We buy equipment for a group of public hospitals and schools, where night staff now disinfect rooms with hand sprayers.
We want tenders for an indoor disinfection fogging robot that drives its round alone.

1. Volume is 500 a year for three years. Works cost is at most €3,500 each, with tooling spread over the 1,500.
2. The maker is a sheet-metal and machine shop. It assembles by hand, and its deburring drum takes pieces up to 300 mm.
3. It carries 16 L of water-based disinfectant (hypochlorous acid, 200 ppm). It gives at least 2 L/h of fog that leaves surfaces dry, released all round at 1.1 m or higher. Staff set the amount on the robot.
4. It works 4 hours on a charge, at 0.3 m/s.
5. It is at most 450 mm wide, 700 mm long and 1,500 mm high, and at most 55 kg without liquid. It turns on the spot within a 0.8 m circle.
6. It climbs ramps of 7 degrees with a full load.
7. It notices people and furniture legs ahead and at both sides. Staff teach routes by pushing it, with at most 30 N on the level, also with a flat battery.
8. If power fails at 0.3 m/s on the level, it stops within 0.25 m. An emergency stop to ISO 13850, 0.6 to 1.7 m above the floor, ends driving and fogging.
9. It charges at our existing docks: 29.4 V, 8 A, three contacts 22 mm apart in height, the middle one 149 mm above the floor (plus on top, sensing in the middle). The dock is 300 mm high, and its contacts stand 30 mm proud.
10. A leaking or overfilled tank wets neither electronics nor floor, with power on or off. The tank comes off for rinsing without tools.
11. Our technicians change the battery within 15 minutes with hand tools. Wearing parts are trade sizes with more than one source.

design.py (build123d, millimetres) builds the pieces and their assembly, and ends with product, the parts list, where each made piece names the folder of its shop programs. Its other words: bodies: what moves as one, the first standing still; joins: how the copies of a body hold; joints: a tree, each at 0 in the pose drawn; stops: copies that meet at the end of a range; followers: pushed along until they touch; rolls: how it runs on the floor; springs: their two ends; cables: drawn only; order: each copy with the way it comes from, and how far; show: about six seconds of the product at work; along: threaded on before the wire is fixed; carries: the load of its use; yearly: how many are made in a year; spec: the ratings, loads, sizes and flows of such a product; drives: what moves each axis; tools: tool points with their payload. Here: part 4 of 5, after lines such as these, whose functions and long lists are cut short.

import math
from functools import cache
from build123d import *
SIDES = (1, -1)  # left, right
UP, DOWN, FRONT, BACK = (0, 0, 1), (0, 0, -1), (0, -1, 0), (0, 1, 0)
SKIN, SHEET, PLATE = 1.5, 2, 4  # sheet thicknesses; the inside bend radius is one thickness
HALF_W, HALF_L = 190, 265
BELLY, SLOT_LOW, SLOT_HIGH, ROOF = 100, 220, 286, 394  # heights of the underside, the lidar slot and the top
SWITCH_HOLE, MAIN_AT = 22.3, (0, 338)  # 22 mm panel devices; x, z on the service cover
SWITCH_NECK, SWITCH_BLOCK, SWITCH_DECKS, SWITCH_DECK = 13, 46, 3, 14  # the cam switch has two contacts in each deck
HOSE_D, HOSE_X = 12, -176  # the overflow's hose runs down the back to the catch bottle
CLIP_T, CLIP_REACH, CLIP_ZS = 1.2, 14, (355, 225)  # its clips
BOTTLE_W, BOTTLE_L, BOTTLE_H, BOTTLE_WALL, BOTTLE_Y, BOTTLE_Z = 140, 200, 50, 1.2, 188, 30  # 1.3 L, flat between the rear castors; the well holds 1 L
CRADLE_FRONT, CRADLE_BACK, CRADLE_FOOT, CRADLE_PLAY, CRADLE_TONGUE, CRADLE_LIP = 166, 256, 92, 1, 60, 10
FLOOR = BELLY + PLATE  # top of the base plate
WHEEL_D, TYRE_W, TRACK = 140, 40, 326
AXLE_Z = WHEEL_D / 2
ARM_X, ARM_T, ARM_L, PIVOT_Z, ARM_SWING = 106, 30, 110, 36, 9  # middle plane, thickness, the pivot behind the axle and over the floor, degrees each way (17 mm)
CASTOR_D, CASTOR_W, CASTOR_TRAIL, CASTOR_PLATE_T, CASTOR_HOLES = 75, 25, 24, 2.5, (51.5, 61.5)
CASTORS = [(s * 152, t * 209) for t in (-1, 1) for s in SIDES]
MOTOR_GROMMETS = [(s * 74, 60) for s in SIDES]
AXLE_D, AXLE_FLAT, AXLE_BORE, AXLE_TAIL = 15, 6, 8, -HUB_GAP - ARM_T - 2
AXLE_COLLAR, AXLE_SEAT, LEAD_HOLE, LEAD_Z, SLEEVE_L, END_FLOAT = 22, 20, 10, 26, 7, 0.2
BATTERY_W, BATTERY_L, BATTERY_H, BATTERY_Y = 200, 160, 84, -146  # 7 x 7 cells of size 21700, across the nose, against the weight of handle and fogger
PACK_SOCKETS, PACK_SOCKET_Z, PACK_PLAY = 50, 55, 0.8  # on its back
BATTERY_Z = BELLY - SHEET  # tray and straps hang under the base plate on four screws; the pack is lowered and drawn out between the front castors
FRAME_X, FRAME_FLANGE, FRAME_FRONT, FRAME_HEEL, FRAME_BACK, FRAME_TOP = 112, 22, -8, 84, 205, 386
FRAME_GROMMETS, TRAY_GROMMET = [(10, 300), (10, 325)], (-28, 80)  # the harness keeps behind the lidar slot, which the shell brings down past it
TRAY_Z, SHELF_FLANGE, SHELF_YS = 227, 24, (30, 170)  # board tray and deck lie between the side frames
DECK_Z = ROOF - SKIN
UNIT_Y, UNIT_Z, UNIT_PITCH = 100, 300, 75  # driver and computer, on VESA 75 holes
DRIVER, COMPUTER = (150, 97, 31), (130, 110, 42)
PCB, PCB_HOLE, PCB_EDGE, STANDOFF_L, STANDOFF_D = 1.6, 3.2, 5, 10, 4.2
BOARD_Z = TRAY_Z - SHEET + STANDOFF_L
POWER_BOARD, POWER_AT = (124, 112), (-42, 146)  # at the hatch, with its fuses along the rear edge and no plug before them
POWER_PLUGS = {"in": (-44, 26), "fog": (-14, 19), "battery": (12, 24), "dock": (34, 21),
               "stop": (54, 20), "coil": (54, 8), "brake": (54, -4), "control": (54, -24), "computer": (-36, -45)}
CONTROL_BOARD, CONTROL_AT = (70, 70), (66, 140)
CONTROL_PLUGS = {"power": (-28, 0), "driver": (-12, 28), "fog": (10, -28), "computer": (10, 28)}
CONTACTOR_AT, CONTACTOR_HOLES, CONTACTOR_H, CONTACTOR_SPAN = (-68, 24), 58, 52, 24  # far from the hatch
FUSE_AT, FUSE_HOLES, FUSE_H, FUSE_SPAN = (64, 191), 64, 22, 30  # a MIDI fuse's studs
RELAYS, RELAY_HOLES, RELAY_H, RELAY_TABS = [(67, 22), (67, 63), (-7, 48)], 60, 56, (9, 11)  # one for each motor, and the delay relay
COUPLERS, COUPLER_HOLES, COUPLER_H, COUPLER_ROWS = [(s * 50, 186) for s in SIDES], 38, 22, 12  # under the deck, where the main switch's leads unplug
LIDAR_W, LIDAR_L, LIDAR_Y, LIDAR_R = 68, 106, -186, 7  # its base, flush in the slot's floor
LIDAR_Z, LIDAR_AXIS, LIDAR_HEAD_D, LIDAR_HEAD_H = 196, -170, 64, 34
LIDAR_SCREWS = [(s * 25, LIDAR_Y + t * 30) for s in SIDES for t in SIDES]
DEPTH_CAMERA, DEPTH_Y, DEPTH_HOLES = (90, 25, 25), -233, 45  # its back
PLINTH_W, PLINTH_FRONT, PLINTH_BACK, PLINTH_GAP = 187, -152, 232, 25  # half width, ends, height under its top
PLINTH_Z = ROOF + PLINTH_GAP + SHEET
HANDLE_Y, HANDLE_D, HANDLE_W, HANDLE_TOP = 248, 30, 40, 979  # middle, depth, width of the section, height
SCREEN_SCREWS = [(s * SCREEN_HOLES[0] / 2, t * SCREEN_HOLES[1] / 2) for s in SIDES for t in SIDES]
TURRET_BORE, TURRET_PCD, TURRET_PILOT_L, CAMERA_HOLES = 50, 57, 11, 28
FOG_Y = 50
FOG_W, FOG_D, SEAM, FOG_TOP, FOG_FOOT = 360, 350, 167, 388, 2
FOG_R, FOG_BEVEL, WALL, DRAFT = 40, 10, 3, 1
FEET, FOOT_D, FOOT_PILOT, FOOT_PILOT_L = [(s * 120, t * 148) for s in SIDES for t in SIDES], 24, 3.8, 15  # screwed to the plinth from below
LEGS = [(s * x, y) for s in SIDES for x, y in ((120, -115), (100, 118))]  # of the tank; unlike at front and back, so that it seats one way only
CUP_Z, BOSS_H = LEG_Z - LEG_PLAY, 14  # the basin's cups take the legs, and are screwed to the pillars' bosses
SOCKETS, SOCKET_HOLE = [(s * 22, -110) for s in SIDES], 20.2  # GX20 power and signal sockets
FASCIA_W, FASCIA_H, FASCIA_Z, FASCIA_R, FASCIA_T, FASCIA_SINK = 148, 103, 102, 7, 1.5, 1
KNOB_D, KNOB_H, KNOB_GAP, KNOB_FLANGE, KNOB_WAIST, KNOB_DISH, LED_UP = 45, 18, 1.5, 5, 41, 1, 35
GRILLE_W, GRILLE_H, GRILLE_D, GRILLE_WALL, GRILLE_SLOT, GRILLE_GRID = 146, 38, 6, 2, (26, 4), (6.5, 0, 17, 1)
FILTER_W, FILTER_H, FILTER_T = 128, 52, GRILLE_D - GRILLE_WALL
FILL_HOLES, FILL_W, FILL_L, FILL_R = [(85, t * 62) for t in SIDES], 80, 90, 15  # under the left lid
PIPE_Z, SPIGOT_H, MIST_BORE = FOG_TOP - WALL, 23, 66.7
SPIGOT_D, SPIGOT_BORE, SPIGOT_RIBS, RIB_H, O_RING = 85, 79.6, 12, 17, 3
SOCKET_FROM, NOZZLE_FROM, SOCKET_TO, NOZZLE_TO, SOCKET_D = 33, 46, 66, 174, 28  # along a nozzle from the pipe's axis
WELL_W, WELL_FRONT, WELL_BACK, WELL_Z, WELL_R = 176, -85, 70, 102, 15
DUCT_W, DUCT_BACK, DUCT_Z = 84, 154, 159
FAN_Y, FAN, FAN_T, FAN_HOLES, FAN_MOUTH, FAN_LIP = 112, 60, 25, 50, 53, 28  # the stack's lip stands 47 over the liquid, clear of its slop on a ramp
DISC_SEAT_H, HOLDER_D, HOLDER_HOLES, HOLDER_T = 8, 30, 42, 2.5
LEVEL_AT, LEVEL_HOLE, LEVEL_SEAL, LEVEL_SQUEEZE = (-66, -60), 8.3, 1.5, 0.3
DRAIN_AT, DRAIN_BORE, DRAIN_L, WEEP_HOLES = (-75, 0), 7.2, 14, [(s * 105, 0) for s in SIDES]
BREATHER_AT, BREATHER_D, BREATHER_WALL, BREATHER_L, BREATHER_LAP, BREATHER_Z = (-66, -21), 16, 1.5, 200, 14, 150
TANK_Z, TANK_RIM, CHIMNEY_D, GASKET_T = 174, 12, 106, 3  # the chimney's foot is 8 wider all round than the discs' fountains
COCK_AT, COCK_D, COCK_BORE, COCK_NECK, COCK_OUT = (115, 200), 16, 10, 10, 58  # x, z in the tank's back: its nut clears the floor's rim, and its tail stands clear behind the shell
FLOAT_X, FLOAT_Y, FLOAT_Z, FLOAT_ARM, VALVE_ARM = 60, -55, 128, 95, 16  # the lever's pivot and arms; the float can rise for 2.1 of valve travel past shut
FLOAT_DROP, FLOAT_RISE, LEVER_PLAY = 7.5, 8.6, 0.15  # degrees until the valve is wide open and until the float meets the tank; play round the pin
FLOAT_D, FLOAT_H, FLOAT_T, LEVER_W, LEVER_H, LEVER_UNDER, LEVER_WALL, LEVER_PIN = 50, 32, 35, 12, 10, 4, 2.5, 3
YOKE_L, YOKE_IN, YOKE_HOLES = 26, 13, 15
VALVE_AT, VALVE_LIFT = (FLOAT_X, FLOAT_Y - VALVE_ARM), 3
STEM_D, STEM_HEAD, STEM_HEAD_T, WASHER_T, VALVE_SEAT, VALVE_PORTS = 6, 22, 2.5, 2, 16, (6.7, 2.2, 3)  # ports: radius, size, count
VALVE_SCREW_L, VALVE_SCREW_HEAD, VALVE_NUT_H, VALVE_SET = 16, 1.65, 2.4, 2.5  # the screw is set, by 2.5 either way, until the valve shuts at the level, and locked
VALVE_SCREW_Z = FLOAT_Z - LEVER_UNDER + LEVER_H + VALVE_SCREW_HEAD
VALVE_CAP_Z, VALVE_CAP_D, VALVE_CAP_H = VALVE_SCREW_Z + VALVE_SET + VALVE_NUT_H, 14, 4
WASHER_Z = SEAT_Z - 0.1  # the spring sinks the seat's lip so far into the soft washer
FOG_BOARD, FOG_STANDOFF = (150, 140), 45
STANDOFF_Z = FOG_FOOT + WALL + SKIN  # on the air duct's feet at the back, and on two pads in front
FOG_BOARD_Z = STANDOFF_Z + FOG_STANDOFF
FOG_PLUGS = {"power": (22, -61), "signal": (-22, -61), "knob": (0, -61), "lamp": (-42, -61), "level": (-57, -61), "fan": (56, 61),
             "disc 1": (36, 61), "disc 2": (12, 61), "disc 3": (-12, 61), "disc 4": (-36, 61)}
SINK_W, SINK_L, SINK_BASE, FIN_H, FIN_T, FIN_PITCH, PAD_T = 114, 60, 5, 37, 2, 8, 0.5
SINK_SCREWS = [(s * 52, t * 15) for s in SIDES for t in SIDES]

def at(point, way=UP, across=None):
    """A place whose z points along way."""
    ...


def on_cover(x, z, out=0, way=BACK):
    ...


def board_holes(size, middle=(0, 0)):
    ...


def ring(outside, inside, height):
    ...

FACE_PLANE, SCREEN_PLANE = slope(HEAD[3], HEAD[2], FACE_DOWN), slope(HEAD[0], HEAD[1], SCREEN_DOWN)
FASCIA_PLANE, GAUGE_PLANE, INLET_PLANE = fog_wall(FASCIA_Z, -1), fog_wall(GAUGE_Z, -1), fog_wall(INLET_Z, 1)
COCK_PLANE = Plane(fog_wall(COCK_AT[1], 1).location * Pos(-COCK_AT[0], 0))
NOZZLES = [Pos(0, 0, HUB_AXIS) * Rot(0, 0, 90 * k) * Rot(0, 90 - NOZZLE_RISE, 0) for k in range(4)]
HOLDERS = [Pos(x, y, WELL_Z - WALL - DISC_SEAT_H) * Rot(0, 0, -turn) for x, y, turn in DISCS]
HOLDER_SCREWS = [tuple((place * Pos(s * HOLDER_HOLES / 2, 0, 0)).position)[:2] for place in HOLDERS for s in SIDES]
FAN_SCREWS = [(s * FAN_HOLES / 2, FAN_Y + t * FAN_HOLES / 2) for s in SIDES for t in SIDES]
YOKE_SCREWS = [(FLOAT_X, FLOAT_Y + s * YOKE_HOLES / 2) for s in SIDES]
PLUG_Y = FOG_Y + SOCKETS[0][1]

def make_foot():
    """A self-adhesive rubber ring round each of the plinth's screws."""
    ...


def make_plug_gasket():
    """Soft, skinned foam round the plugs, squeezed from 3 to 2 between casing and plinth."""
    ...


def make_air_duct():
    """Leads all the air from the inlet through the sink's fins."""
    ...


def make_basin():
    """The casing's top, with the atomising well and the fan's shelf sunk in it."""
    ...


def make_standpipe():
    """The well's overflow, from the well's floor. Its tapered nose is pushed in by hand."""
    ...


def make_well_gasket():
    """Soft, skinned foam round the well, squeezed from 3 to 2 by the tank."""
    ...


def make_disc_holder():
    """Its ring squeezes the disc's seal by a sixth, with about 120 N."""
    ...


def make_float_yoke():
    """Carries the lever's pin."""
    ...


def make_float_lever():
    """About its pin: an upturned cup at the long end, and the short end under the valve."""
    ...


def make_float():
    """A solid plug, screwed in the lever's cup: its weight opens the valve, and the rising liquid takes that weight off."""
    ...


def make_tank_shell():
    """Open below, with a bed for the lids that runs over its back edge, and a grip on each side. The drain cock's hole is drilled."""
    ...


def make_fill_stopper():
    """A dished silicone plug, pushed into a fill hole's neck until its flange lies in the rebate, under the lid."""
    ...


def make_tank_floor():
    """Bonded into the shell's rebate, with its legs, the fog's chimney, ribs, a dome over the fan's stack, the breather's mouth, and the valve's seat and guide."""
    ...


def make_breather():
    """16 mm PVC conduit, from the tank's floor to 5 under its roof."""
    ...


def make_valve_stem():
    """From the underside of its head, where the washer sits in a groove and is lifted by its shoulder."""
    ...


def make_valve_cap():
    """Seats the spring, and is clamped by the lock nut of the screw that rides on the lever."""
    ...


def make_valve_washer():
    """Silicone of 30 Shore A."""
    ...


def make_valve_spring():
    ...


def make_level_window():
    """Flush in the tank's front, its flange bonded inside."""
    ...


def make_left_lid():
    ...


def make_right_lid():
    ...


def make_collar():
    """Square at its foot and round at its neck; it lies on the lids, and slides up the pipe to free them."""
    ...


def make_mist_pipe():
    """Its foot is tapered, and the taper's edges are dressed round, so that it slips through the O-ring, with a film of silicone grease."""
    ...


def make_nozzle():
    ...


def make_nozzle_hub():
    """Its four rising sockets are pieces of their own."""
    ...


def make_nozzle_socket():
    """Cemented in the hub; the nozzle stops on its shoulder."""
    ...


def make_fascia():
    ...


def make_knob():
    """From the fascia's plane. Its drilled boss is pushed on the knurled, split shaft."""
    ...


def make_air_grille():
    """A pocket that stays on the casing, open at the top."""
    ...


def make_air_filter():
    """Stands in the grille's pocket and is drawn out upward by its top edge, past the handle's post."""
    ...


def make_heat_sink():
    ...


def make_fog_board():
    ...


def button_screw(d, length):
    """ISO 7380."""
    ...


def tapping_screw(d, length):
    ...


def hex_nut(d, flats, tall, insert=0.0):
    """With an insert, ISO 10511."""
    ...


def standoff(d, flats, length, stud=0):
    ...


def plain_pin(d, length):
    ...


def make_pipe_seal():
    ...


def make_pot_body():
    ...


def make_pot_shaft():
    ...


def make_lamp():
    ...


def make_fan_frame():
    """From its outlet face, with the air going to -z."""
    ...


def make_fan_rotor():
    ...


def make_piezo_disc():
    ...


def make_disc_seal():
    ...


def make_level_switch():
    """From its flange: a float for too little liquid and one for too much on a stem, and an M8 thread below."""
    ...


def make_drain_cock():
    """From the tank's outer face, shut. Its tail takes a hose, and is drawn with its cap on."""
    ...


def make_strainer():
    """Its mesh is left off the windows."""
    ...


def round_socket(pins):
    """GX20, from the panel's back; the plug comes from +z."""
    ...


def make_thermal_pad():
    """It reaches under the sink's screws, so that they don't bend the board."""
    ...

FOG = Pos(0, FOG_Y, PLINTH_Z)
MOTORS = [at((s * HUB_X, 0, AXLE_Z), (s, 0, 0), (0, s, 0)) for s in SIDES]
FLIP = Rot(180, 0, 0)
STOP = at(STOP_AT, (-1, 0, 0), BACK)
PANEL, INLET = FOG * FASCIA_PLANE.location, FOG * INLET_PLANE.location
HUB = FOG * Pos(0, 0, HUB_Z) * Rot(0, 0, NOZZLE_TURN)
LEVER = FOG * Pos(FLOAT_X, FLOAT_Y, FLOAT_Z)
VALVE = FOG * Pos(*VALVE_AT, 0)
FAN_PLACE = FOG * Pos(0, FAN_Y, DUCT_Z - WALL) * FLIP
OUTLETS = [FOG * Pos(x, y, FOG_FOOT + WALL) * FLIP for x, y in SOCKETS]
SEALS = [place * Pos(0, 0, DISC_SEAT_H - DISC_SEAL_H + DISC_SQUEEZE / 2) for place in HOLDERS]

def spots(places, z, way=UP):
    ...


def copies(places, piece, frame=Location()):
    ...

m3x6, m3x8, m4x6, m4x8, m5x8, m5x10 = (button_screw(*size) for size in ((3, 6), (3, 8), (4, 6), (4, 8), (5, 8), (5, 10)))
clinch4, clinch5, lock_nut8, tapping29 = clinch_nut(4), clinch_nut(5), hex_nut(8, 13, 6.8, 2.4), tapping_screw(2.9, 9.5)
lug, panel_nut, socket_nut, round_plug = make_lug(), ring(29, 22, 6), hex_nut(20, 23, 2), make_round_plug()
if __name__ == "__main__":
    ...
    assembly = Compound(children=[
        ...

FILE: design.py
        *copies(spots(FEET, 0), make_foot(), FOG),  # Foot
        *copies(spots(FEET, -SHEET, DOWN), tapping_screw(4.8, 16), FOG),  # Foot screw
        Pos(0, PLUG_Y, PLINTH_Z + FOG_FOOT - GASKET_T) * make_plug_gasket(),  # Plug gasket-1
        OUTLETS[0] * round_socket(2),  # Power socket-1
        OUTLETS[0] * Pos(0, 0, WALL) * socket_nut,  # Power socket nut-1
        OUTLETS[0] * round_plug,  # Power plug-1
        OUTLETS[1] * round_socket(4),  # Signal socket-1
        OUTLETS[1] * Pos(0, 0, WALL) * socket_nut,  # Signal socket nut-1
        OUTLETS[1] * round_plug,  # Signal plug-1
        FOG * make_air_duct(),  # Air duct-1
        *copies(spots(board_holes(FOG_BOARD), STANDOFF_Z), standoff(3, 5.5, FOG_STANDOFF), FOG),  # Fog standoff
        *copies(spots(board_holes(FOG_BOARD), FOG_FOOT, DOWN), button_screw(3, 10), FOG),  # Standoff screw
        *copies(spots(board_holes(FOG_BOARD) + SINK_SCREWS, FOG_BOARD_Z + PCB), m3x8, FOG),  # Fog board screw
        FOG * Pos(0, 0, FOG_BOARD_Z) * make_fog_board(),  # Fog board-1
        FOG * Pos(0, 0, FOG_BOARD_Z - PAD_T) * make_thermal_pad(),  # Thermal pad-1
        FOG * Pos(0, 0, FOG_BOARD_Z - PAD_T) * make_heat_sink(),  # Heat sink-1
        PANEL * Pos(0, 0, -FASCIA_SINK) * make_fascia(),  # Fascia-1
        PANEL * Pos(0, 0, -WALL) * make_pot_body(),  # Potentiometer body-1
        PANEL * Pos(0, 0, -WALL) * make_pot_shaft(),  # Potentiometer shaft-1
        PANEL * Pos(0, 0, -FASCIA_SINK) * hex_nut(7, 10, 2.5),  # Potentiometer nut-1
        PANEL * make_knob(),  # Knob-1
        PANEL * Pos(0, LED_UP, -WALL - 1) * make_lamp(),  # Lamp-1
        INLET * make_air_grille(),  # Air grille-1
        INLET * Pos(0, (FILTER_H - GRILLE_H) / 2 + GRILLE_WALL, 0) * make_air_filter(),  # Air filter-1
        FOG * make_basin(),  # Basin-1
        *copies(spots(LEGS, CUP_Z), tapping_screw(4.2, 16), FOG),  # Basin screw
        FOG * Pos(*DRAIN_AT, WELL_Z) * make_standpipe(),  # Standpipe-1
        *copies(SEALS, make_piezo_disc(), FOG),  # Piezo disc
        *copies(SEALS, make_disc_seal(), FOG),  # Disc seal
        *copies(HOLDERS, make_disc_holder(), FOG),  # Disc holder
        *copies(spots(HOLDER_SCREWS, WELL_Z - WALL - DISC_SEAT_H - HOLDER_T, DOWN), tapping29, FOG),  # Holder screw
        FAN_PLACE * make_fan_frame(),  # Fan frame-1
        FAN_PLACE * make_fan_rotor(),  # Fan rotor-1
        *copies(spots(FAN_SCREWS, DUCT_Z - WALL - FAN_T, DOWN), tapping_screw(3.5, 32), FOG),  # Fan screw
        FOG * Pos(*LEVEL_AT, WELL_Z + LEVEL_SEAL - LEVEL_SQUEEZE) * make_level_switch(),  # Level switch-1
        FOG * Pos(*LEVEL_AT, WELL_Z - LEVEL_SQUEEZE / 2) * ring(15, 8, LEVEL_SEAL),  # Level switch seal-1
        FOG * Pos(*LEVEL_AT, WELL_Z - WALL) * FLIP * hex_nut(8, 13, 4),  # Level switch nut-1
        FOG * Pos(FLOAT_X, FLOAT_Y, WELL_Z) * make_float_yoke(),  # Float yoke-1
        *copies(spots(YOKE_SCREWS, WELL_Z + SKIN), tapping29, FOG),  # Yoke screw
        LEVER * at((-YOKE_IN / 2 - SKIN, 0, 0), (1, 0, 0)) * plain_pin(LEVER_PIN, YOKE_IN + 2 * SKIN),  # Lever pin-1
        LEVER * make_float_lever(),  # Float lever-1
        LEVER * Pos(0, FLOAT_ARM, FLOAT_H - LEVER_UNDER - LEVER_WALL - FLOAT_T) * make_float(),  # Float-1
        LEVER * Pos(0, FLOAT_ARM, FLOAT_H - LEVER_UNDER) * tapping29,  # Float screw-1
        FOG * make_tank_shell(),  # Tank shell-1
        FOG * make_tank_floor(),  # Tank floor-1
        FOG * COCK_PLANE.location * make_drain_cock(),  # Drain cock-1
        FOG * COCK_PLANE.location * Pos(0, 0, -WALL) * FLIP * ring(24, COCK_D, 5),  # Drain cock nut-1
        FOG * Pos(*BREATHER_AT, TANK_Z + WALL) * make_breather(),  # Breather-1
        *copies(spots(FILL_HOLES, PIPE_Z), make_fill_stopper(), FOG),  # Fill stopper
        VALVE * Pos(0, 0, TANK_Z + WALL) * make_strainer(),  # Strainer-1
        FOG * GAUGE_PLANE.location * make_level_window(),  # Level window-1
        FOG * Pos(0, 0, TANK_Z - GASKET_T) * make_well_gasket(),  # Well gasket-1
        VALVE * Pos(0, 0, WASHER_Z + WASHER_T) * make_valve_stem(),  # Valve stem-1
        VALVE * Pos(0, 0, WASHER_Z) * make_valve_washer(),  # Valve washer-1
        VALVE * Pos(0, 0, VALVE_CAP_Z + VALVE_CAP_H) * make_valve_spring(),  # Valve spring-1
        VALVE * Pos(0, 0, VALVE_CAP_Z) * make_valve_cap(),  # Valve cap-1
        VALVE * Pos(0, 0, VALVE_SCREW_Z) * FLIP * button_screw(3, VALVE_SCREW_L),  # Valve screw-1
        VALVE * Pos(0, 0, VALVE_CAP_Z) * FLIP * hex_nut(3, 5.5, VALVE_NUT_H),  # Valve nut-1
        FOG * make_left_lid(),  # Left lid-1
        FOG * make_right_lid(),  # Right lid-1
        FOG * Pos(0, 0, FOG_TOP) * make_collar(),  # Collar-1
        FOG * Pos(0, 0, PIPE_Z + RIB_H + O_RING / 2) * make_pipe_seal(),  # Pipe seal-1
        FOG * Pos(0, 0, PIPE_Z) * make_mist_pipe(),  # Mist pipe-1
        HUB * make_nozzle_hub(),  # Nozzle hub-1
        *copies(NOZZLES, make_nozzle_socket(), HUB),  # Nozzle socket
        *copies([place * Pos(0, 0, NOZZLE_FROM) for place in NOZZLES], make_nozzle(), HUB),  # Nozzle
    ])


# ---------------------------------------------------------------- pieces

WHITE, BLACK = "#f2f2f0", "#161616"
MADE = {
    ("steel DC01", f"{WHITE} paint"): ["Body wall", "Top sheet", "Slot roof", "Slot floor", "Service cover", "Plinth", "Side plate", "Handle face", "Outer band",
                                       "Inner band", "Head floor", "Head hood", "Head side", "Button side"],
    ("mild steel S235", f"{WHITE} paint"): ["Lug", "Post", "Handle foot", "Upstand"],
    ("steel DC01", f"{BLACK} paint"): ["Skirt"],
    ("mild steel S235", "zinc steel"): ["Base plate", "Spring tower", "Axle cap"],
    ("galvanised steel DX51D", "zinc steel"): ["Battery strap"],
    ("aluminium 5052-H32", "aluminium"): ["Battery tray", "Lidar bracket", "Left frame", "Right frame", "Board tray", "Deck", "Air duct", "Bottle cradle"],
    ("aluminium 6061-T6", "aluminium"): ["Pivot block", "Swing arm", "Stator carrier", "Wheel shell", "Wheel cover"],
    ("aluminium 6063-T6", "aluminium"): ["Heat sink"],
    ("steel C45", "blackened steel"): ["Pivot pin", "Axle"],
    ("spring steel", "zinc steel"): ["Wheel spring"],
    ("stainless steel 304", "stainless steel"): ["Valve spring"],
    ("stainless steel 316", "stainless steel"): ["Float yoke"],
    ("brass C260", "nickel"): ["Dock strip"],
    ("acetal (POM)", f"{BLACK} plastic"): ["Spring seat", "Dock block"],
    ("HDPE", f"{WHITE} plastic"): ["Valve stem", "Valve cap", "Float", "Standpipe"],
    ("PP", f"{WHITE} plastic"): ["Basin", "Float lever"],
    ("PBT-GF30", f"{BLACK} plastic"): ["Disc holder"],
    ("ABS", f"{WHITE} plastic"): ["Casing", "Tank shell", "Tank floor", "Collar", "Knob", "Air grille", "Camera housing"],
    ("ABS", f"{BLACK} plastic"): ["Left lid", "Right lid"],
    ("ABS", "#2b2e30 plastic"): ["Level window"],  # a smoked, clear grade
    ("PVC", f"{WHITE} plastic"): ["Mist pipe", "Nozzle hub", "Nozzle socket", "Nozzle", "Breather"],
    ("acrylic", f"{BLACK} plastic"): ["Front window", "Fascia", "Camera window"],  # the two windows are of the grade that passes infrared
    ("acrylic", "#8fc3e8 plastic"): ["Face panel"],
    ("rubber", "black rubber"): ["Tyre"],
    ("rubber EPDM", "black rubber"): ["Foot"],
    ("silicone", "grey rubber"): ["Valve washer", "Fill stopper"],
    ("foam", "dark grey foam"): ["Well gasket", "Plug gasket", "Air filter", "Strap cushion"],
    ("FR4", "green"): ["Power board", "Control board", "Fog board"],
}
# Machine screws that have no lock nut go in with medium thread-locking adhesive
STANDARD = {
    "ISO4762 M3x10": ["Cover screw"], "ISO4762 M6x16": ["Block screw"], "ISO4762 M6x20": ["Cap screw"], "ISO4762 M8x16": ["Castor screw"],
    "ISO7380 M3x6": ["Depth camera screw", "Lidar screw", "Board screw", "Ceiling camera screw", "Screen screw"], "ISO7380 M3x8": ["Speaker screw", "Fog board screw"],
    "ISO7380 M3x10": ["Standoff screw"], "ISO7380 M3x16": ["Valve screw"], "ISO2338 6x12": ["Block dowel"], "TAPPING 4.8x16": ["Foot screw"],
    "ISO7380 M4x6": ["Service cover screw", "Skirt screw", "Bracket screw", "Frame screw", "Head screw", "Cradle screw"], "ISO7380 M4x10": ["Dock screw"],
    "ISO7380 M4x8": ["Unit screw", "Switchgear screw", "Plinth screw", "Strap screw", "Shell screw", "Clip screw"], "ISO10642 M4x16": ["Strip screw"],
    "ISO7380 M5x8": ["Shelf screw", "Tower screw", "Side plate screw"], "ISO7380 M5x10": ["Handle screw", "Deck screw"],
    "TAPPING 2.9x9.5": ["Housing screw", "Holder screw", "Yoke screw", "Float screw"], "TAPPING 3.5x32": ["Fan screw"], "TAPPING 4.2x16": ["Basin screw"],
    "ISO4032 M3": ["Speaker nut", "Valve nut"], "ISO10511 M4": ["Strip nut", "Coupler nut"], "ISO7040 M8": ["Castor nut", "Buffer nut"], "STUD M4x12": ["Coupler stud"],
    "CLINCH M4": ["Switchgear nut", "Shell nut"], "CLINCH M5": ["Shelf nut", "Deck nut", "Handle nut", "Plinth nut", "Leg nut"], "STANDOFF M3x10": ["Board standoff"],
    "LED 3": ["Lamp"], "ORING 75x3": ["Pipe seal"],
    "BEARING 6003": ["Cover bearing inner ring", "Cover bearing outer ring"], "BEARING 6002": ["Shell bearing inner ring", "Shell bearing outer ring"],
}


def thread(d, low, high, x=0, y=0, male=False, pitch=None):
    return {"male": male, "d": d, "pitch": pitch or {3: 0.5, 4: 0.7, 6: 1, 8: 1.25}[d], "from": [x, y, low], "to": [x, y, high]}


def unit(name, *parts):
    """A bought unit's pieces, each as (piece, material, finish, grams, threads...)."""
    return {piece: {"bought": name, "material": material, "finish": finish, "grams": grams, **({"threads": threads} if threads else {})}
            for piece, material, finish, grams, *threads in parts}


VESA = [thread(4, 0, 8, s * UNIT_PITCH / 2, t * UNIT_PITCH / 2) for s in SIDES for t in SIDES]
PIECES = {
    **{name: {"folder": name.lower().replace(" ", "_"), "material": material, "finish": finish} for (material, finish), names in MADE.items() for name in names},
    **{name: {"bought": size} for size, names in STANDARD.items() for name in names},
    **unit("rubber foot with stud 30 x 15, M8 x 20, 40 kg", ("Buffer", "rubber", "black rubber", 9), ("Buffer stud", "zinc steel", "zinc steel", 16, thread(8, 0, 20, male=True))),
    **unit("shaft circlip DIN 471 12 x 1, groove 11.5 x 1.1", ("Circlip", "spring steel", "blackened steel", 0.5)),
    **unit("flanged plain bush 12 x 14 x 12, flange 20, plastic", ("Pivot bush", "pa66", "dark grey plastic", 1)),
    **unit("wound stator 100 x 25 of a brushless hub motor, 27 slots, 24 V 100 W, 4 N m, 0.8 V s/rad and 0.9 ohm a phase",
           ("Stator stack", "electrical steel", "steel", 720), ("Stator windings", "copper", "copper", 230)),
    **unit("magnet ring 112 x 29 of a brushless hub motor, 30 poles", ("Magnet ring", "steel and neodymium", "nickel", 400)),
    **unit("magnetic encoder reader, 1024 lines with Hall signals, 5 V", ("Encoder reader", "FR4", "green", 4)),
    **unit("magnetic encoder ring 54 x 44 x 5", ("Encoder ring", "bonded ferrite", "dark grey plastic", 14)),
    **unit("rotary shaft seal 17 x 30 x 7, type A, nbr", ("Shaft seal", "rubber NBR", "black rubber", 7)),
    **unit("rubber sleeve grommet, 8 bore, 7 long, for a hole of 10", ("Lead grommet", "rubber", "black rubber", 0.3)),
    **unit("swivel castor with a 75 x 25 rubber wheel and two ball races, 60 kg",
           ("Castor plate", "zinc steel", "zinc steel", 153), ("Castor fork", "zinc steel", "zinc steel", 194), ("Castor wheel", "rubber", "black rubber", 92)),
    **unit("push-in cable grommet, 14 bore, for a hole of 18 in 4 mm plate", ("Grommet", "rubber", "black rubber", 1.6)),
    **unit("push-in cable grommet, 14 bore, for a hole of 18 in 2 mm sheet", ("Frame grommet", "rubber", "black rubber", 1.3)),
    **unit("flat HDPE bottle 1.3 L, 200 x 140 x 50, with a slanted neck", ("Catch bottle", "HDPE", "#d8d8d0 plastic", 100)),
    **unit("dome strainer 32 x 14 with a flange, ABS with 0.2 mm polyester mesh", ("Strainer", "abs", f"{WHITE} plastic", 3)),
    **unit("drain cock for a 16 mm hole, PP, with a seal in its flange, a nut, and a capped 10 mm hose tail",
           ("Drain cock", "PP", f"{BLACK} plastic", 30, thread(COCK_D, -COCK_NECK, -0.5, male=True, pitch=1.5)),
           ("Drain cock nut", "PP", f"{BLACK} plastic", 2, thread(COCK_D, 0, 5, pitch=1.5))),
    **unit("sealing washer 5.3 x 16, stainless with a bonded EPDM face", ("Deck washer", "stainless steel", "stainless steel", 1.6)),
    **unit("round spacer M4 x 5, bore 4.3, outside 7, nickel-plated brass", ("Strip sleeve", "brass", "nickel", 1)),
    **unit("nylon P-clip 12 mm, 10 wide, M4", ("Hose clip", "pa6", f"{WHITE} plastic", 1)),
    **unit("hole plug 6 mm, domed head 8.5, panel 0.8 to 2.5", ("Hole plug", "pa66", f"{WHITE} plastic", 0.2)),
    **unit("lithium-ion battery 25.9 V 35 Ah, 40 A, with protection board and thermistor", ("Battery", "cells in a sealed steel case", "dark blue paint", 6000)),
    **unit("depth camera 90 x 25 x 25, USB 5 V 2 W", ("Depth camera", "aluminium", "dark grey paint", 75, *[thread(3, 0, 6, s * DEPTH_HOLES / 2) for s in SIDES])),
    **unit("2D lidar, 25 m, 10 Hz, USB 5 V 2.5 W, with its motor",
           ("Lidar base", "pc", f"{BLACK} plastic", 130, *[thread(3, 0, 7, x, y - LIDAR_Y) for x, y in LIDAR_SCREWS]), ("Lidar head", "pc", f"{BLACK} plastic", 70)),
    **unit("dual brushless servo driver 24 V, 2 x 15 A, 30 A peak, CAN", ("Motor driver", "aluminium", "black paint", 430, *VESA)),

    **unit("fanless navigation computer 12 V 20 W, with wireless and USB-C display port", ("Computer", "aluminium", "dark grey paint", 650, *VESA)),
    **unit("DC contactor 50 A, coil 24 V 2 W", ("Contactor", "pa66", "black plastic", 130)),
    **unit("flange-mounted power relay, 3 changeover contacts 16 A, coil 24 V 1.3 W", ("Brake relay", "pc", "grey plastic", 95)),
    **unit("flange-mounted true off-delay relay, 1.5 s, 4 NC contacts 5 A, coil 24 V 1 W", ("Delay relay", "pc", "grey plastic", 95)),
    **unit("aluminium-housed three-phase braking resistor, 3 x 2.7 ohm in star, 50 W", ("Brake resistor", "aluminium", "aluminium", 35)),
    **unit("bulkhead coupler, 2 poles 40 A, keyed", ("Switch coupler", "pa66", "red plastic", 22)),
    **unit("bulkhead coupler, 8 poles 9 A, keyed", ("Shell coupler", "pa66", "grey plastic", 18)),
    **unit("infrared range sensor and dock beacon receiver for a 22 mm hole, 1.2 m, USB 5 V 0.5 W",
           ("Dock sensor", "pc", f"{BLACK} plastic", 15, thread(22, -19, -0.5, male=True, pitch=1.5)), ("Dock sensor nut", "pa6", "grey plastic", 4, thread(22, 0, 6, pitch=1.5))),
    **unit("bolt-down MIDI fuse 30 A 32 V in its holder", ("Main fuse", "pa66", "black plastic", 40)),
    **unit("latching emergency stop switch for a 22 mm hole, two NC contacts, 10 A",
           ("Stop button body", "pa6", "yellow plastic", 14, thread(22, -13, -0.5, male=True, pitch=1.5)), ("Stop button head", "pa6", "red plastic", 14),
           ("Stop button nut", "pa6", "grey plastic", 4, thread(22, 0, 6, pitch=1.5)), ("Stop button contacts", "pa6", "grey plastic", 28)),
    **unit("rotary cam switch for a 22 mm hole, freewheel-off-on, 5 contacts, 32 A at 30 V DC",
           ("Main switch body", "pa6", "black plastic", 12, thread(22, -13, -0.5, male=True, pitch=1.5)), ("Main switch knob", "pa6", "black plastic", 8),
           ("Main switch nut", "pa6", "grey plastic", 4, thread(22, 0, 6, pitch=1.5)), ("Main switch contacts", "pa6", "grey plastic", 110)),
    **unit("loudspeaker with a square flange, 8 ohm 5 W", ("Speaker", "steel", "black paint", 105)),
    **unit("male-female hexagon standoff M4 x 25 + 8, 7 across flats, brass",
           ("Plinth standoff", "brass", "brass", 9, thread(4, PLINTH_GAP - 8, PLINTH_GAP), thread(4, -8, 0, male=True))),
    **unit("7 inch touch screen in its case, USB-C 5 V 5 W", ("Touch screen", "glass", "black plastic", 90),
           ("Screen case", "abs", f"{WHITE} plastic", 210, *[thread(3, 0, 6, x, y) for x, y in SCREEN_SCREWS])),
    **unit("wide-angle infrared camera, USB-C 5 V 1 W", ("Ceiling camera", "aluminium", "black paint", 60, *[thread(3, 0, 7, s * CAMERA_HOLES / 2) for s in SIDES])),
    **{piece: entry for name, pins in (("Power", 2), ("Signal", 4)) for piece, entry in {
        **unit(f"keyed panel socket GX20, {pins} pins, 10 A",
               (f"{name} socket", "zinc alloy", "nickel", 19, thread(20, 0, 13, male=True, pitch=1)), (f"{name} socket nut", "brass", "nickel", 2.4, thread(20, 0, 2, pitch=1))),
        **unit(f"keyed cable plug GX20, {pins} contacts, 10 A", (f"{name} plug", "zinc alloy", "nickel", 40, thread(20, 5.5, 13, pitch=1)))}.items()},
    **unit("brass spacer 45 long, M3 thread in both ends", ("Fog standoff", "brass", "brass", 9, thread(3, 0, 8), thread(3, FOG_STANDOFF - 8, FOG_STANDOFF))),
    **unit("insulating thermal pad 114 x 60 x 0.5, punched, 3 W/mK", ("Thermal pad", "silicone", "grey rubber", 9)),
    **unit("panel potentiometer 10k linear, 300 degrees, M7 bush, 6 mm knurled split shaft",
           ("Potentiometer body", "zinc steel", "zinc steel", 6, thread(7, 0, 7, male=True, pitch=0.75)), ("Potentiometer shaft", "aluminium", "aluminium", 1.5),
           ("Potentiometer nut", "zinc steel", "zinc steel", 0.8, thread(7, 0, 2.5, pitch=0.75))),
    **unit("ultrasonic atomiser disc 20 mm, 1.7 MHz, 24 V 30 W, glazed, in its silicone seal",
           ("Piezo disc", "ceramic", "nickel", 3), ("Disc seal", "silicone", "black rubber", 1.5)),
    **unit("axial fan with brushless motor, 60 x 60 x 25, 12 V 2 W, 38 m3/h", ("Fan frame", "pbt", "black plastic", 38), ("Fan rotor", "pbt", "dark grey plastic", 26)),
    **unit("half-grooved pin ISO 8741 3 x 16, stainless A4", ("Lever pin", "stainless steel", "stainless steel", 0.9)),
    **unit("float level switch M8, PP, low and high reed contacts in series, 0.5 A",
           ("Level switch", "PP", f"{WHITE} plastic", 12, thread(8, -12, 0, male=True)), ("Level switch nut", "PP", f"{WHITE} plastic", 0.5, thread(8, 0, 4)),
           ("Level switch seal", "silicone", "grey rubber", 0.2)),
}
for name in ("Circlip", "Hole plug", "Grommet", "Hose clip"):
    PIECES[name]["flexible"] = True
for name in ("Plinth screw", "Side plate screw"):
    PIECES[name]["finish"] = "dark grey steel"
for name in ("Float screw", "Valve screw", "Valve nut", "Yoke screw", "Holder screw", "Fan screw", "Basin screw", "Fog board screw", "Standoff screw", "Foot screw"):
    PIECES[name].update(material="stainless steel A4", finish="stainless steel")
PIECES["Pipe seal"]["material"] = "rubber EPDM"


# ---------------------------------------------------------------- how it goes together

def named(piece, first=1, last=None):
    """The copies of a piece, from first to last."""
    return [f"{piece}-{k}" for k in range(first, (last or first) + 1)]


def each(copy, *pieces):
    return [f"{piece}-{copy}" for piece in pieces]


def joined(how, base, *others):
    return [[base, other, how] for other in others]


def put(what, way=None, travel=20):
    return {"put": [what] if isinstance(what, str) else what, **({"from": list(way), "travel": travel} if way else {})}


def group(name, *steps):
    return {"group": name, "steps": list(steps)}


LEFT, RIGHT = (1, 0, 0), (-1, 0, 0)
WHEELS = ((1, "left", LEFT, RIGHT), (2, "right", RIGHT, LEFT))  # copy, side, outward, inward
CORNERS = ("front left", "front right", "rear left", "rear right")

BODIES = {"frame": ["Base plate-1"]}
JOINS, JOINTS, ORDER = [], [], []
for k, side, outward, inward in WHEELS:
    bushes, cap_screws, cover_screws = named("Pivot bush", 2 * k - 1, 2 * k), named("Cap screw", 2 * k - 1, 2 * k), named("Cover screw", 6 * k - 5, 6 * k)
    arm, axle, carrier, stack, windings, reader = each(k, "Swing arm", "Axle", "Stator carrier", "Stator stack", "Stator windings", "Encoder reader")
    shell, cover, tyre, magnets, coder, seal = each(k, "Wheel shell", "Wheel cover", "Tyre", "Magnet ring", "Encoder ring", "Shaft seal")
    cover_bearing, shell_bearing = (each(k, f"{name} bearing inner ring", f"{name} bearing outer ring") for name in ("Cover", "Shell"))
    (lower_seat, upper_seat), dowels = named("Spring seat", 2 * k - 1, 2 * k), named("Block dowel", 2 * k - 1, 2 * k)
    BODIES[f"{side} arm"] = [arm, *bushes, lower_seat, f"Axle cap-{k}", *cap_screws, axle, f"Lead grommet-{k}", carrier, stack, windings, reader, cover_bearing[0], shell_bearing[0]]
    BODIES[f"{side} wheel"] = [shell, cover, tyre, magnets, coder, seal, *cover_screws, cover_bearing[1], shell_bearing[1]]
    JOINS += [*joined("press", arm, *bushes, lower_seat), *joined("press", f"Spring tower-{k}", upper_seat),
              *joined("press", axle, carrier, f"Lead grommet-{k}"), *joined("press", f"Pivot block-{k}", *dowels),
              *joined("glue", carrier, stack, reader), *joined("glue", shell, magnets, tyre), *joined("press", shell, shell_bearing[1]),
              *joined("press", cover, cover_bearing[1], seal), *joined("glue", cover, coder)]
    JOINTS += [{"name": f"{side} suspension", "type": "hinge", "on": "frame", "moves": f"{side} arm", "at": [outward[0] * ARM_X, ARM_L, PIVOT_Z], "axis": [-1, 0, 0],
                "range": [-ARM_SWING, ARM_SWING], "holds_by": "load"},  # the floor holds it against its spring
               {"name": f"{side} wheel", "type": "hinge", "on": f"{side} arm", "moves": f"{side} wheel", "at": [outward[0] * TRACK / 2, 0, AXLE_Z], "axis": [1, 0, 0]}]
    ORDER += [group(f"{side} cover", put(cover), put(seal, inward), put(cover_bearing, outward), put(coder, outward)),
              group(f"{side} rotor", put(shell), put(shell_bearing, inward, 50), put(magnets, inward, 45), put(tyre, outward, 45)),
              group(f"{side} motor", put(axle), put(f"Lead grommet-{k}", DOWN), put(carrier, outward, 30), put([stack, windings], inward, 90), put(reader, inward, 70),
                    put(f"@{side} cover", inward, 60), put(f"@{side} rotor", outward, 60), put(cover_screws, inward)),
              group(f"{side} drive", put(arm), put(bushes[0], LEFT), put(bushes[1], RIGHT), put(lower_seat, UP), put(f"@{side} motor", DOWN, 90),
                    put(f"Axle cap-{k}", DOWN), put(cap_screws, DOWN, 25)),
              group(f"{side} clevis", put(f"Pivot block-{k}"), put(dowels, UP)), group(f"{side} tower", put(f"Spring tower-{k}"), put(upper_seat, DOWN, 80))]
for k, (corner, (x, y)) in enumerate(zip(CORNERS, CASTORS), 1):
    BODIES[f"{corner} fork"], BODIES[f"{corner} castor"] = [f"Castor fork-{k}"], [f"Castor wheel-{k}"]
    JOINTS += [{"name": f"{corner} swivel", "type": "hinge", "on": "frame", "moves": f"{corner} fork", "at": [x, y, BELLY], "axis": [0, 0, 1]},
               {"name": f"{corner} castor", "type": "hinge", "on": f"{corner} fork", "moves": f"{corner} castor", "at": [x, y + CASTOR_TRAIL, CASTOR_D / 2], "axis": [1, 0, 0]}]


def axis_of(place):
    return {"at": list(place.position), "axis": list(place.z_axis.direction)}


BODIES.update({"lidar head": ["Lidar head-1"], "fan rotor": ["Fan rotor-1"], "knob": ["Knob-1", "Potentiometer shaft-1"],
               "float": each(1, "Float lever", "Float", "Float screw"), "valve": each(1, "Valve stem", "Valve washer", "Valve cap", "Valve screw", "Valve nut"),
               "stop button": ["Stop button head-1"], "main switch": ["Main switch knob-1"]})
JOINTS += [
    {"name": "lidar", "type": "hinge", "on": "frame", "moves": "lidar head", **axis_of(Pos(0, LIDAR_AXIS, SLOT_LOW))},
    {"name": "fan", "type": "hinge", "on": "frame", "moves": "fan rotor", **axis_of(FAN_PLACE)},
    {"name": "fog knob", "type": "hinge", "on": "frame", "moves": "knob", **axis_of(PANEL), "range": [-150, 150], "holds_by": ["Potentiometer shaft-1", "Potentiometer body-1"]},
    {"name": "float", "type": "hinge", "on": "frame", "moves": "float", "at": list(LEVER.position), "axis": [-1, 0, 0], "range": [-FLOAT_RISE, FLOAT_DROP], "holds_by": "load"},
    {"name": "valve", "type": "slide", "on": "frame", "moves": "valve", **axis_of(VALVE), "range": [0, VALVE_LIFT]},
    {"name": "stop button", "type": "slide", "on": "frame", "moves": "stop button", **axis_of(STOP * FLIP), "range": [0, 5],
     "holds_by": ["Stop button head-1", "Stop button body-1"]},
    {"name": "main switch", "type": "hinge", "on": "frame", "moves": "main switch", **axis_of(on_cover(*MAIN_AT)), "range": [-90, 90],
     "holds_by": ["Main switch knob-1", "Main switch body-1"]},
]
JOINS += [
    *joined("press", "Board tray-1", *named("Shelf nut", 1, 2), *named("Shelf nut", 5, 6), *named("Board standoff", 1, 8), *named("Switchgear nut", 1, 14)),
    *joined("press", "Deck-1", *named("Shelf nut", 3, 4), *named("Shelf nut", 7, 8), *named("Deck nut", 1, 4), *named("Coupler stud", 1, 4)),
    *[[*each(k, "Battery strap", "Strap cushion"), "glue"] for k in (1, 2)],
    *joined("weld", "Body wall-1", "Top sheet-1", "Slot roof-1", "Slot floor-1", *named("Lug", 1, 4), *named("Lug", 9, 10)),
    *joined("weld", "Slot roof-1", "Top sheet-1", "Slot floor-1"),
    *joined("weld", "Top sheet-1", "Upstand-1"),
    *joined("press", "Top sheet-1", *named("Shell nut", 1, 13), *named("Handle nut", 1, 4)),
    *joined("snap", "Top sheet-1", *named("Hole plug", 1, 2)),
    *joined("glue", "Body wall-1", "Front window-1"),
    *joined("press", "Plinth-1", *named("Plinth nut", 1, 4)),
    *[join for face in named("Handle face", 1, 2) for join in joined("weld", face, "Handle foot-1", "Outer band-1", "Post-1", *named("Inner band", 1, 2))],
    *joined("weld", "Handle foot-1", "Outer band-1", "Post-1", *named("Inner band", 1, 2)),
    *joined("weld", "Outer band-1", "Head floor-1"),
    *joined("press", "Outer band-1", *named("Leg nut", 1, 4)),
    *joined("weld", "Head hood-1", "Head side-1", "Button side-1"),
    *joined("weld", "Head side-1", *named("Lug", 5, 6)),
    *joined("weld", "Button side-1", *named("Lug", 7, 8)),
    *joined("glue", "Head hood-1", "Face panel-1"),  # by double-sided tape
    *joined("glue", "Camera housing-1", "Camera window-1"),
    *joined("glue", "Casing-1", "Fascia-1", "Lamp-1", "Plug gasket-1", *named("Foot", 1, 4)),
    *joined("snap", "Air grille-1", "Casing-1"),
    *joined("rests", "Air grille-1", "Air filter-1"),
    *joined("rests", "Bottle cradle-1", "Catch bottle-1"),
    *joined("press", "Basin-1", "Standpipe-1"),
    *joined("press", "Potentiometer shaft-1", "Knob-1"),
    *joined("press", "Float yoke-1", "Lever pin-1"),
    *joined("press", "Valve stem-1", "Valve washer-1"),  # stretched over the stem and into its groove
    *joined("glue", "Tank shell-1", "Tank floor-1"),  # at rim and chimney, with a gap-filling methacrylate
    *joined("glue", "Tank shell-1", "Level window-1"),
    *joined("glue", "Tank floor-1", "Well gasket-1", "Breather-1", "Strainer-1"),
    *joined("press", "Tank shell-1", *named("Fill stopper", 1, 2)),
    *joined("rests", "Casing-1", "Tank shell-1"),
    *joined("rests", "Tank shell-1", "Left lid-1", "Right lid-1"),
    *[["Collar-1", half, "rests"] for half in ("Left lid-1", "Right lid-1")],
    *joined("press", "Pipe seal-1", "Tank shell-1", "Mist pipe-1"),
    *joined("glue", "Nozzle hub-1", "Mist pipe-1", *named("Nozzle socket", 1, 4)),
    *[[*each(k, "Nozzle socket", "Nozzle"), "glue"] for k in range(1, 5)],
]

PANEL_OUT, PANEL_IN, INLET_OUT = tuple(FASCIA_PLANE.z_dir), tuple(-FASCIA_PLANE.z_dir), tuple(INLET_PLANE.z_dir)
ORDER += [
    *[group(f"strap {k}", put(f"Battery strap-{k}"), put(f"Strap cushion-{k}", DOWN, 110)) for k in (1, 2)],
    group("pack", put("Battery tray-1"), put("Battery-1", UP, 30), *[put(f"@strap {k}", UP, 110) for k in (1, 2)]),
    group("sensors", put("Lidar bracket-1"), put("Depth camera-1", FRONT), put(named("Depth camera screw", 1, 2), BACK),
          put(each(1, "Lidar base", "Lidar head"), UP), put(named("Lidar screw", 1, 4), DOWN)),
    group("left frame", put("Left frame-1"), put(named("Frame grommet", 1, 2), LEFT), put("Motor driver-1", LEFT), put(named("Unit screw", 1, 4), RIGHT)),
    group("right frame", put("Right frame-1"), put(named("Frame grommet", 3, 4), RIGHT), put("Computer-1", RIGHT), put(named("Unit screw", 5, 8), LEFT)),
    group("tray", put("Board tray-1"), put(named("Shelf nut", 1, 2), RIGHT), put(named("Shelf nut", 5, 6), LEFT), put(named("Board standoff", 1, 8), DOWN),
          put(named("Switchgear nut", 1, 14), DOWN), put("Frame grommet-5", UP),
          put(each(1, "Power board", "Control board", "Contactor", "Main fuse", "Delay relay") + named("Brake relay", 1, 2) + named("Brake resistor", 1, 2), UP),
          put(named("Board screw", 1, 8) + named("Switchgear screw", 1, 14), UP)),
    group("deck", put("Deck-1"), put(named("Shelf nut", 3, 4), RIGHT), put(named("Shelf nut", 7, 8), LEFT), put(named("Deck nut", 1, 4), DOWN),
          put(named("Coupler stud", 1, 4), UP), put(each(1, "Switch coupler", "Shell coupler"), DOWN), put(named("Coupler nut", 1, 4), DOWN)),
    group("top sheet", put("Top sheet-1"), put(named("Shell nut", 1, 3) + named("Handle nut", 1, 4), DOWN), put(named("Shell nut", 4, 13), FRONT)),
    group("shell", put("Body wall-1"), put("Slot floor-1", UP, 200), put("Slot roof-1", UP, 200), put("@top sheet", UP, 300), put("Upstand-1", UP),
          put(named("Lug", 1, 4) + named("Lug", 9, 10), DOWN),
          put(named("Hole plug", 1, 2), UP), put("Front window-1", BACK), put("Dock sensor-1", BACK, 25), put("Dock sensor nut-1", FRONT),
          put("Dock block-1", BACK), put(named("Dock screw", 1, 4), BACK), put(named("Dock strip", 1, 3), BACK), put(named("Strip screw", 1, 6), BACK),
          put(named("Strip sleeve", 1, 3), FRONT), put(named("Strip nut", 1, 6), FRONT)),
    group("cover", put("Service cover-1"), put("Speaker-1", FRONT), put(named("Speaker screw", 1, 4), BACK), put(named("Speaker nut", 1, 4), FRONT),
          put(each(1, "Main switch body", "Main switch knob"), BACK), put("Main switch nut-1", FRONT), put("Main switch contacts-1", FRONT)),
    group("outer band", put("Outer band-1"), put(named("Leg nut", 1, 2), RIGHT), put(named("Leg nut", 3, 4), LEFT)),
    group("handle", put("Handle foot-1"), put("Post-1", UP), put(named("Inner band", 1, 2), UP), put("@outer band", UP, 600),
          put("Handle face-1", BACK), put("Handle face-2", FRONT), put("Head floor-1", UP)),
    group("coated handle", put("@handle"), put("Grommet-3", DOWN), put("Grommet-4", UP)),
    group("head", put("Head hood-1"), put("Head side-1", LEFT), put("Button side-1", RIGHT), put(named("Lug", 5, 8), DOWN),
          put(each(1, "Touch screen", "Screen case"), tuple(SCREEN_PLANE.z_dir)), put(named("Screen screw", 1, 4), tuple(-SCREEN_PLANE.z_dir)),
          put("Face panel-1", FRONT), put("Ceiling camera-1", UP), put(named("Ceiling camera screw", 1, 2), DOWN), put("Camera housing-1", UP, 55),
          put(named("Housing screw", 1, 3), DOWN), put("Camera window-1", UP),
          put(each(1, "Stop button body", "Stop button head"), RIGHT), put("Stop button nut-1", LEFT), put("Stop button contacts-1", LEFT)),
    group("plinth", put("Plinth-1"), put(named("Plinth nut", 1, 2), RIGHT), put(named("Plinth nut", 3, 4), LEFT)),
    group("fog board", put("Heat sink-1"), put("Thermal pad-1", UP), put("Fog board-1", UP), put(named("Fog board screw", 5, 8), UP)),
    group("basin", put("Basin-1"), *[put(each(k, "Piezo disc", "Disc seal"), DOWN) for k in range(1, 5)], put(named("Disc holder", 1, 4), DOWN),
          put(named("Holder screw", 1, 8), DOWN), put(each(1, "Fan frame", "Fan rotor"), DOWN, 60), put(named("Fan screw", 1, 4), DOWN, 40),
          put(each(1, "Level switch", "Level switch seal"), UP), put("Level switch nut-1", DOWN), put("Float yoke-1", UP), put(named("Yoke screw", 1, 2), UP),
          group("float", put("Float lever-1"), put("Float-1", DOWN, 25), put("Float screw-1", UP)), put("@float", UP, 40), put("Lever pin-1", RIGHT), put("Standpipe-1", UP)),
    group("atomiser", put("Casing-1"), put(each(1, "Power socket", "Signal socket"), UP), put(each(1, "Power socket nut", "Signal socket nut"), DOWN),
          put("Air duct-1", UP, 60), put(named("Fog standoff", 1, 4), UP), put(named("Standoff screw", 1, 4), DOWN),
          put("@fog board", UP, 170), put(named("Fog board screw", 1, 4), UP),
          put(each(1, "Potentiometer body", "Potentiometer shaft"), PANEL_IN, 25), put("Potentiometer nut-1", PANEL_OUT), put("Lamp-1", PANEL_IN),
          put("Fascia-1", PANEL_OUT), put("Air grille-1", INLET_OUT),
          put("@basin", UP, 90), put(named("Basin screw", 1, 4), UP, 60), put(named("Foot", 1, 4) + ["Plug gasket-1"], DOWN)),
    group("fogger", put("@plinth"), put("@atomiser", UP), put(named("Foot screw", 1, 4), DOWN), put(each(1, "Power plug", "Signal plug"), DOWN)),
    group("valve stem", put("Valve stem-1"), put("Valve washer-1", DOWN, 45)),
    group("valve screw", put("Valve screw-1"), put("Valve nut-1", UP)),
    group("tank floor", put("Tank floor-1"), put("@valve stem", UP, 50), put("Valve spring-1", DOWN, 40), put("Valve cap-1", DOWN), put("@valve screw", DOWN),
          put("Well gasket-1", DOWN), put(each(1, "Strainer", "Breather"), UP)),
    group("tank", put("Tank shell-1"), put("Level window-1", tuple(-GAUGE_PLANE.z_dir)),
          put("Drain cock-1", tuple(COCK_PLANE.z_dir)), put("Drain cock nut-1", tuple(-COCK_PLANE.z_dir)),
          put("@tank floor", DOWN, 260), put("Pipe seal-1", UP)),
    group("nozzles", put("Nozzle hub-1"),
          *[put(copy, tuple((HUB * place).z_axis.direction), 30) for k, place in enumerate(NOZZLES, 1) for copy in each(k, "Nozzle socket", "Nozzle")]),

    put("Base plate-1"), put(named("Grommet", 1, 2), UP), *[put(each(k, "Buffer", "Buffer stud"), DOWN, 25) for k in range(1, 5)],
    put(named("Buffer nut", 1, 4), UP), put("@left clevis", DOWN), put("@right clevis", DOWN), put(named("Block screw", 1, 8), UP),
    *[step for k, side, _, inward in WHEELS for step in (put(f"@{side} drive", DOWN, 80), put(f"Pivot pin-{k}", inward, 62))],
    put("Circlip-1", LEFT, 6), put("Circlip-2", RIGHT, 6),
    put(named("Wheel spring", 1, 2), UP), put("@left tower", UP, 80), put("@right tower", UP, 80), put(named("Tower screw", 1, 4), UP),
    *[put(each(k, "Castor plate", "Castor fork", "Castor wheel"), DOWN) for k in range(1, 5)], put(named("Castor screw", 1, 16), UP),
    *[{"put": [f"Castor nut-{4 * k + first + n}" for k in range(4) for n in (0, 1)], "path": [[0, 0, -11], [30 * s, 0, 0]]} for first, s in ((1, 1), (3, -1))],
    put(named("Skirt", 1, 2), DOWN, 100), put(named("Skirt screw", 1, 8), DOWN),
    put("Bottle cradle-1", DOWN), put(named("Cradle screw", 1, 4), DOWN),
    put("@sensors", UP, 100), put(named("Bracket screw", 1, 4), UP),
    put("@left frame", UP), put("@right frame", UP), put(named("Frame screw", 1, 6), UP), put("@tray", BACK, 220), put("@deck", UP, 30),
    put(named("Shelf screw", 1, 4), LEFT), put(named("Shelf screw", 5, 8), RIGHT),
    put("@shell", UP, 300), put(named("Shell screw", 1, 6), DOWN), put(named("Deck washer", 1, 4), UP), put(named("Deck screw", 1, 4), UP),
    {"put": ["@pack"], "path": [[0, 0, -94], [0, -260, 0]]}, put(named("Strap screw", 1, 4), DOWN),
    # The fogger brings its two leads, which go down the upstand of the fitted shell and are plugged in through the hatch
    put(named("Plinth standoff", 1, 3), UP), put("@fogger", UP, 60), put(named("Plinth screw", 1, 3), UP), put("Knob-1", PANEL_OUT),
    put("@coated handle", UP), put(named("Handle screw", 1, 4), UP),
    put("Side plate-1", LEFT), put("Side plate-2", RIGHT), put(named("Side plate screw", 1, 4), LEFT), put(named("Side plate screw", 5, 8), RIGHT),
    put("@head", UP), put(named("Head screw", 1, 4), DOWN), put(named("Hose clip", 1, 2), BACK), put(named("Clip screw", 1, 2), BACK),
    put("@cover", BACK, 70), put(named("Service cover screw", 1, 4), BACK),  # once its own leads and those of shell and head are plugged in behind it
    {"put": ["Catch bottle-1"], "path": [[0, 0, CRADLE_LIP + 1], [0, BOTTLE_L + 10, 0]]},
    put("Air filter-1", tuple(INLET_PLANE.y_dir), GRILLE_H),
    put("@tank", UP, 60), put(named("Fill stopper", 1, 2), UP),
    put(each(1, "Left lid", "Right lid"), UP, 45), put("Collar-1", UP, 25), put("Mist pipe-1", UP, 40), put("@nozzles", UP),
]


# ---------------------------------------------------------------- harness

def cable(d, colour, *corners, on=()):
    """Straight runs, and bends of over three diameters' radius. The first corners may be fast to other bodies than the frame."""
    points = [Vector(corner) for corner in corners]
    ways = [(b - a).normalized() for a, b in zip(points, points[1:])]
    bodies = [*on, *["frame"] * (len(points) - len(on))]
    through = [(bodies[0], points[0], ways[0])]
    for body, corner, before, after in zip(bodies[1:], points[1:], ways, ways[1:]):
        reach = 3.3 * d * math.tan(math.radians(before.get_angle(after)) / 2)
        through += [(body, corner - before * reach, before), (body, corner + after * reach, after)]
    through.append((bodies[-1], points[-1], ways[-1]))
    return {"d": d, "finish": f"{colour} plastic", "through": [[body, list(point), list(way)] for body, point, way in through]}


def rise(plugs, middle, low):
    """For a board: the two corners that lead from one of its plugs straight up to a height."""
    def corners(name, high, aside=0):
        x, y = middle[0] + plugs[name][0] + aside, middle[1] + plugs[name][1]
        return (x, y, low + PCB + 2), (x, y, high)
    return corners


def in_fogger(d, colour, *corners):
    return cable(d, colour, *[FOG.position + Vector(corner) for corner in corners])


def leads(colours, pitch, *corners):
    """Single wires side by side in the fogger, a pitch (x, y) apart."""
    return [in_fogger(1.5, colour, *[Vector(corner) + Vector(pitch) * (k - (len(colours) - 1) / 2) for corner in corners]) for k, colour in enumerate(colours)]


POWER, CONTROL, FOGGER = rise(POWER_PLUGS, POWER_AT, BOARD_Z), rise(CONTROL_PLUGS, CONTROL_AT, BOARD_Z), rise(FOG_PLUGS, (0, 0), FOG_BOARD_Z)
BAY_X, LANE_X = FRAME_X + 15, FRAME_X - 16  # the plug bays of driver and computer, and the lanes inside the side frames
DRIVER_BAYS, COMPUTER_BAYS = ([UNIT_Y + s * (size[0] / 2 - 5) for s in (-1, 1)] for size in (DRIVER, COMPUTER))
PACK_Y, PACK_Z, SLACK_Z, POLE_Z, LINTEL_Z = BATTERY_Y + BATTERY_L / 2 + 8, BATTERY_Z + PACK_SOCKET_Z, 190, TRAY_Z + CONTACTOR_H, ROOF - 20
POLES, FUSE_STUDS = ([(x + s * span / 2, y) for s in (-1, 1)] for (x, y), span in ((CONTACTOR_AT, CONTACTOR_SPAN), (FUSE_AT, FUSE_SPAN)))
RISERS = [(TRAY_GROMMET[0] + s * 3.5, TRAY_GROMMET[1]) for s in SIDES]
PAIR, HOSE_Y = ("red", "black"), HALF_L + CLIP_T + HOSE_D / 2
PLUG_ENDS = [(x, FOG_Y + y, PLINTH_Z + FOG_FOOT + WALL - 46) for x, y in SOCKETS]


def from_pack(x, riser):
    """From the battery to the foot of a riser, in a loop under the tray that lets the pack come out ahead before it is unplugged."""
    loop = ((PACK_Y, PACK_Z), (-25, PACK_Z), (20, FLOOR + 6), (160, FLOOR + 6), (160, 150), (30, 150), (30, SLACK_Z))
    return *[(x, y, z) for y, z in loop], (*riser, SLACK_Z)


def from_switch(side, deck, low):
    """The two corners that lead down from a terminal of the main switch."""
    x, y = MAIN_AT[0] + 10 * side, HALF_L + SKIN - SWITCH_NECK - (deck + 0.5) * SWITCH_DECK
    return (x, y, MAIN_AT[1] - SWITCH_BLOCK / 2 + 2), (x, y, low)


def into_coupler(k, row, aside, low):
    """The two corners that lead up into a coupler's front (-1) or rear (1) socket."""
    x, y = COUPLERS[k][0] + aside, COUPLERS[k][1] + row * COUPLER_ROWS / 2
    return (x, y, low), (x, y, DECK_Z - SHEET - COUPLER_H + 10)


def onto_relay(k, row, high, tab=0):
    """The two corners that lead down onto a row of a relay's tabs; on a brake relay 0 is the coil, 1 the resistor's, 2 the motor's, 3 the driver's."""
    x, y = RELAYS[k - 1][0] + (row - 1.5) * RELAY_TABS[0], RELAYS[k - 1][1] + tab * RELAY_TABS[1]
    return (x, y, high), (x, y, TRAY_Z + RELAY_H)


def through_frame(side, high):
    """Through a side frame's grommet to the front bay of the driver (1) or the computer (-1)."""
    y = FRAME_GROMMETS[0][0]
    return (side * LANE_X, y, high), (side * BAY_X, y, high), (side * BAY_X, (DRIVER_BAYS if side > 0 else COMPUTER_BAYS)[0], high)


def motor_cable(k, d, across, inside, lane, under, x_up, high, *onward):
    """From inside the motor through its axle, in a loop under the base plate, back along it, and up behind the tray."""
    s, (x, y) = SIDES[k - 1], MOTOR_GROMMETS[k - 1]
    hub = [(MOTORS[k - 1] * Pos(corner)).position for corner in (*inside, (across, 1, LEAD_Z + 1), (across, 1, AXLE_TAIL - 54 - 2 * across))]
    low = AXLE_Z - 12
    return cable(d, "black", *hub, (hub[-1].X, y + across, low), (x + s * across, y + across, low), (x + s * across, y + across, under), (x + s * across, lane, under),
                 (x_up, lane, under), (x_up, lane, high), *onward, on=[f"{WHEELS[k - 1][1]} arm"] * (len(hub) - 1))


def to_fogger(d, colour, start, plug):
    """It comes with the fogger, once the shell is on; its lower end is plugged in through the hatch."""
    return cable(d, colour, *start, (*plug[:2], start[-1][2]), plug)


def up_the_post(y, high):
    """From the computer's rear bay, round the hatch's opening, to the post's foot."""
    x = -BAY_X - 3
    return (x, COMPUTER_BAYS[1], high), (x, HANDLE_Y + y, high), (x, HANDLE_Y + y, LINTEL_Z), (-2, HANDLE_Y + y, LINTEL_Z)


def with_slack(plug, loop, *end, lift=0):
    """From a plug of the fog board round a loop, so that the basin lifts far enough to be unplugged."""
    (x, y, _), low, high = FOGGER(plug, 0)[0], FOG_BOARD_Z + 18 + lift, FOG_BOARD_Z + 30 + lift
    return leads(PAIR, (2.5, 0), *FOGGER(plug, low), (x, loop, low), (x, loop, high), (*end[0][:2], high), *end)


# Rails and what hangs on them:
#   25.9 V battery (29.4 V full), 40 A: 30 A main fuse, main switch, then the contactor and the power board's XT60 inlet, all in 4 mm2 wire
#   25.9 V behind the contactor, 18 A peak: the dual driver; each hub motor (3 A rated, 9 A peak) hangs on it through its brake relay, and the encoders on its 5 V
#   25.9 V behind the power board's 10 A fuse and relay: the fog board (four discs 4.8 A), and from its 12 V the fan, knob, lamp and level switch
#   25.9 V coil rail, 0.2 A: the power board's 1 A fuse, the stop button's NC contacts, the coils of contactor, fog relay and both brake relays, and the run transistor
#       The button, the main switch, a fuse or the controller drops drives and fogger and lays each motor on its resistor; after a stop all stays off until it is reset on the screen
#   Braking, 3.3 A at most, from the motors themselves: two phases of each go from its brake relay through the main switch, which opens them at FREEWHEEL, to its resistor
#       The delay relay shorts the resistors. The driver's 24 V speed output (0.05 A) holds it open above 0.25 m/s, and it closes 1.5 s after that output falls
#   12 V 3 A from the power board: the computer; its USB feeds touch screen, lidar, depth camera, ceiling camera and dock sensor, its amplifier the speaker
#   5 V 0.5 A from the power board: the control board, with run, stop, pack voltage and dock lines in the same cable, CAN to the driver,
#       a serial line to the computer, and enable and level lines to the fog board; too little or too much liquid stops the fog and raises the alarm
#   29.4 V 8 A from the dock: strips, a relay that the dock's sense strip closes, a 10 A fuse, the battery's charge socket
CABLES = [
    cable(4.5, "red", *from_pack(33, (FUSE_STUDS[1][0], 226)), (FUSE_STUDS[1][0], 226, 268), (*FUSE_STUDS[1], 268), (*FUSE_STUDS[1], TRAY_Z + FUSE_H)),
    cable(4.5, "red", (*FUSE_STUDS[0], TRAY_Z + FUSE_H), (*FUSE_STUDS[0], 256), *into_coupler(0, -1, 6, 276)),
    *[cable(4.5, "red", *from_switch(1, deck, low), *into_coupler(0, 1, aside, low)) for deck, aside, low in ((2, -6, 292), (1, 6, 284))],
    cable(4.5, "red", *into_coupler(0, -1, -6, 350)[::-1], (*POLES[0], 350), (*POLES[0], POLE_Z)),
    cable(4.5, "red", (*POLES[1], POLE_Z), *[(x, y, 338) for x, y in (POLES[1], (LANE_X, 120), (LANE_X, 222), (BAY_X, 222), (BAY_X, DRIVER_BAYS[1]))]),
    cable(4.5, "black", *from_pack(24, (24, 236)), (BAY_X, 236, SLACK_Z), (BAY_X, 236, 298), (BAY_X, DRIVER_BAYS[1], 298)),
    cable(4.5, "red", *POWER("in", POLE_Z - 2, 3.6), (-LANE_X, 100, POLE_Z - 2), (POLES[0][0], POLES[0][1] + 2.5, POLE_Z - 2)),
    cable(4.5, "black", *from_pack(16, RISERS[0]), (*RISERS[0], 284), *POWER("in", 284, -3.6)[::-1]),
    cable(5, "black", *from_pack(RISERS[1][0], RISERS[1]), (*RISERS[1], 268), *POWER("battery", 268)[::-1]),
    cable(3.5, "grey", *POWER("coil", 260), (CONTACTOR_AT[0] + 14, 100, 260), (CONTACTOR_AT[0] + 14, CONTACTOR_AT[1] + 22, 260)),
    *[cable(3, "grey", *POWER("brake", 295, -3.2 * s), *onto_relay(k, 0, 295)) for k, s in enumerate(SIDES, 1)],
    *[cable(4, "black", *onto_relay(k, 1, 302)[::-1], *onto_relay(3, 3, 302, -s)) for k, s in enumerate(SIDES, 1)],
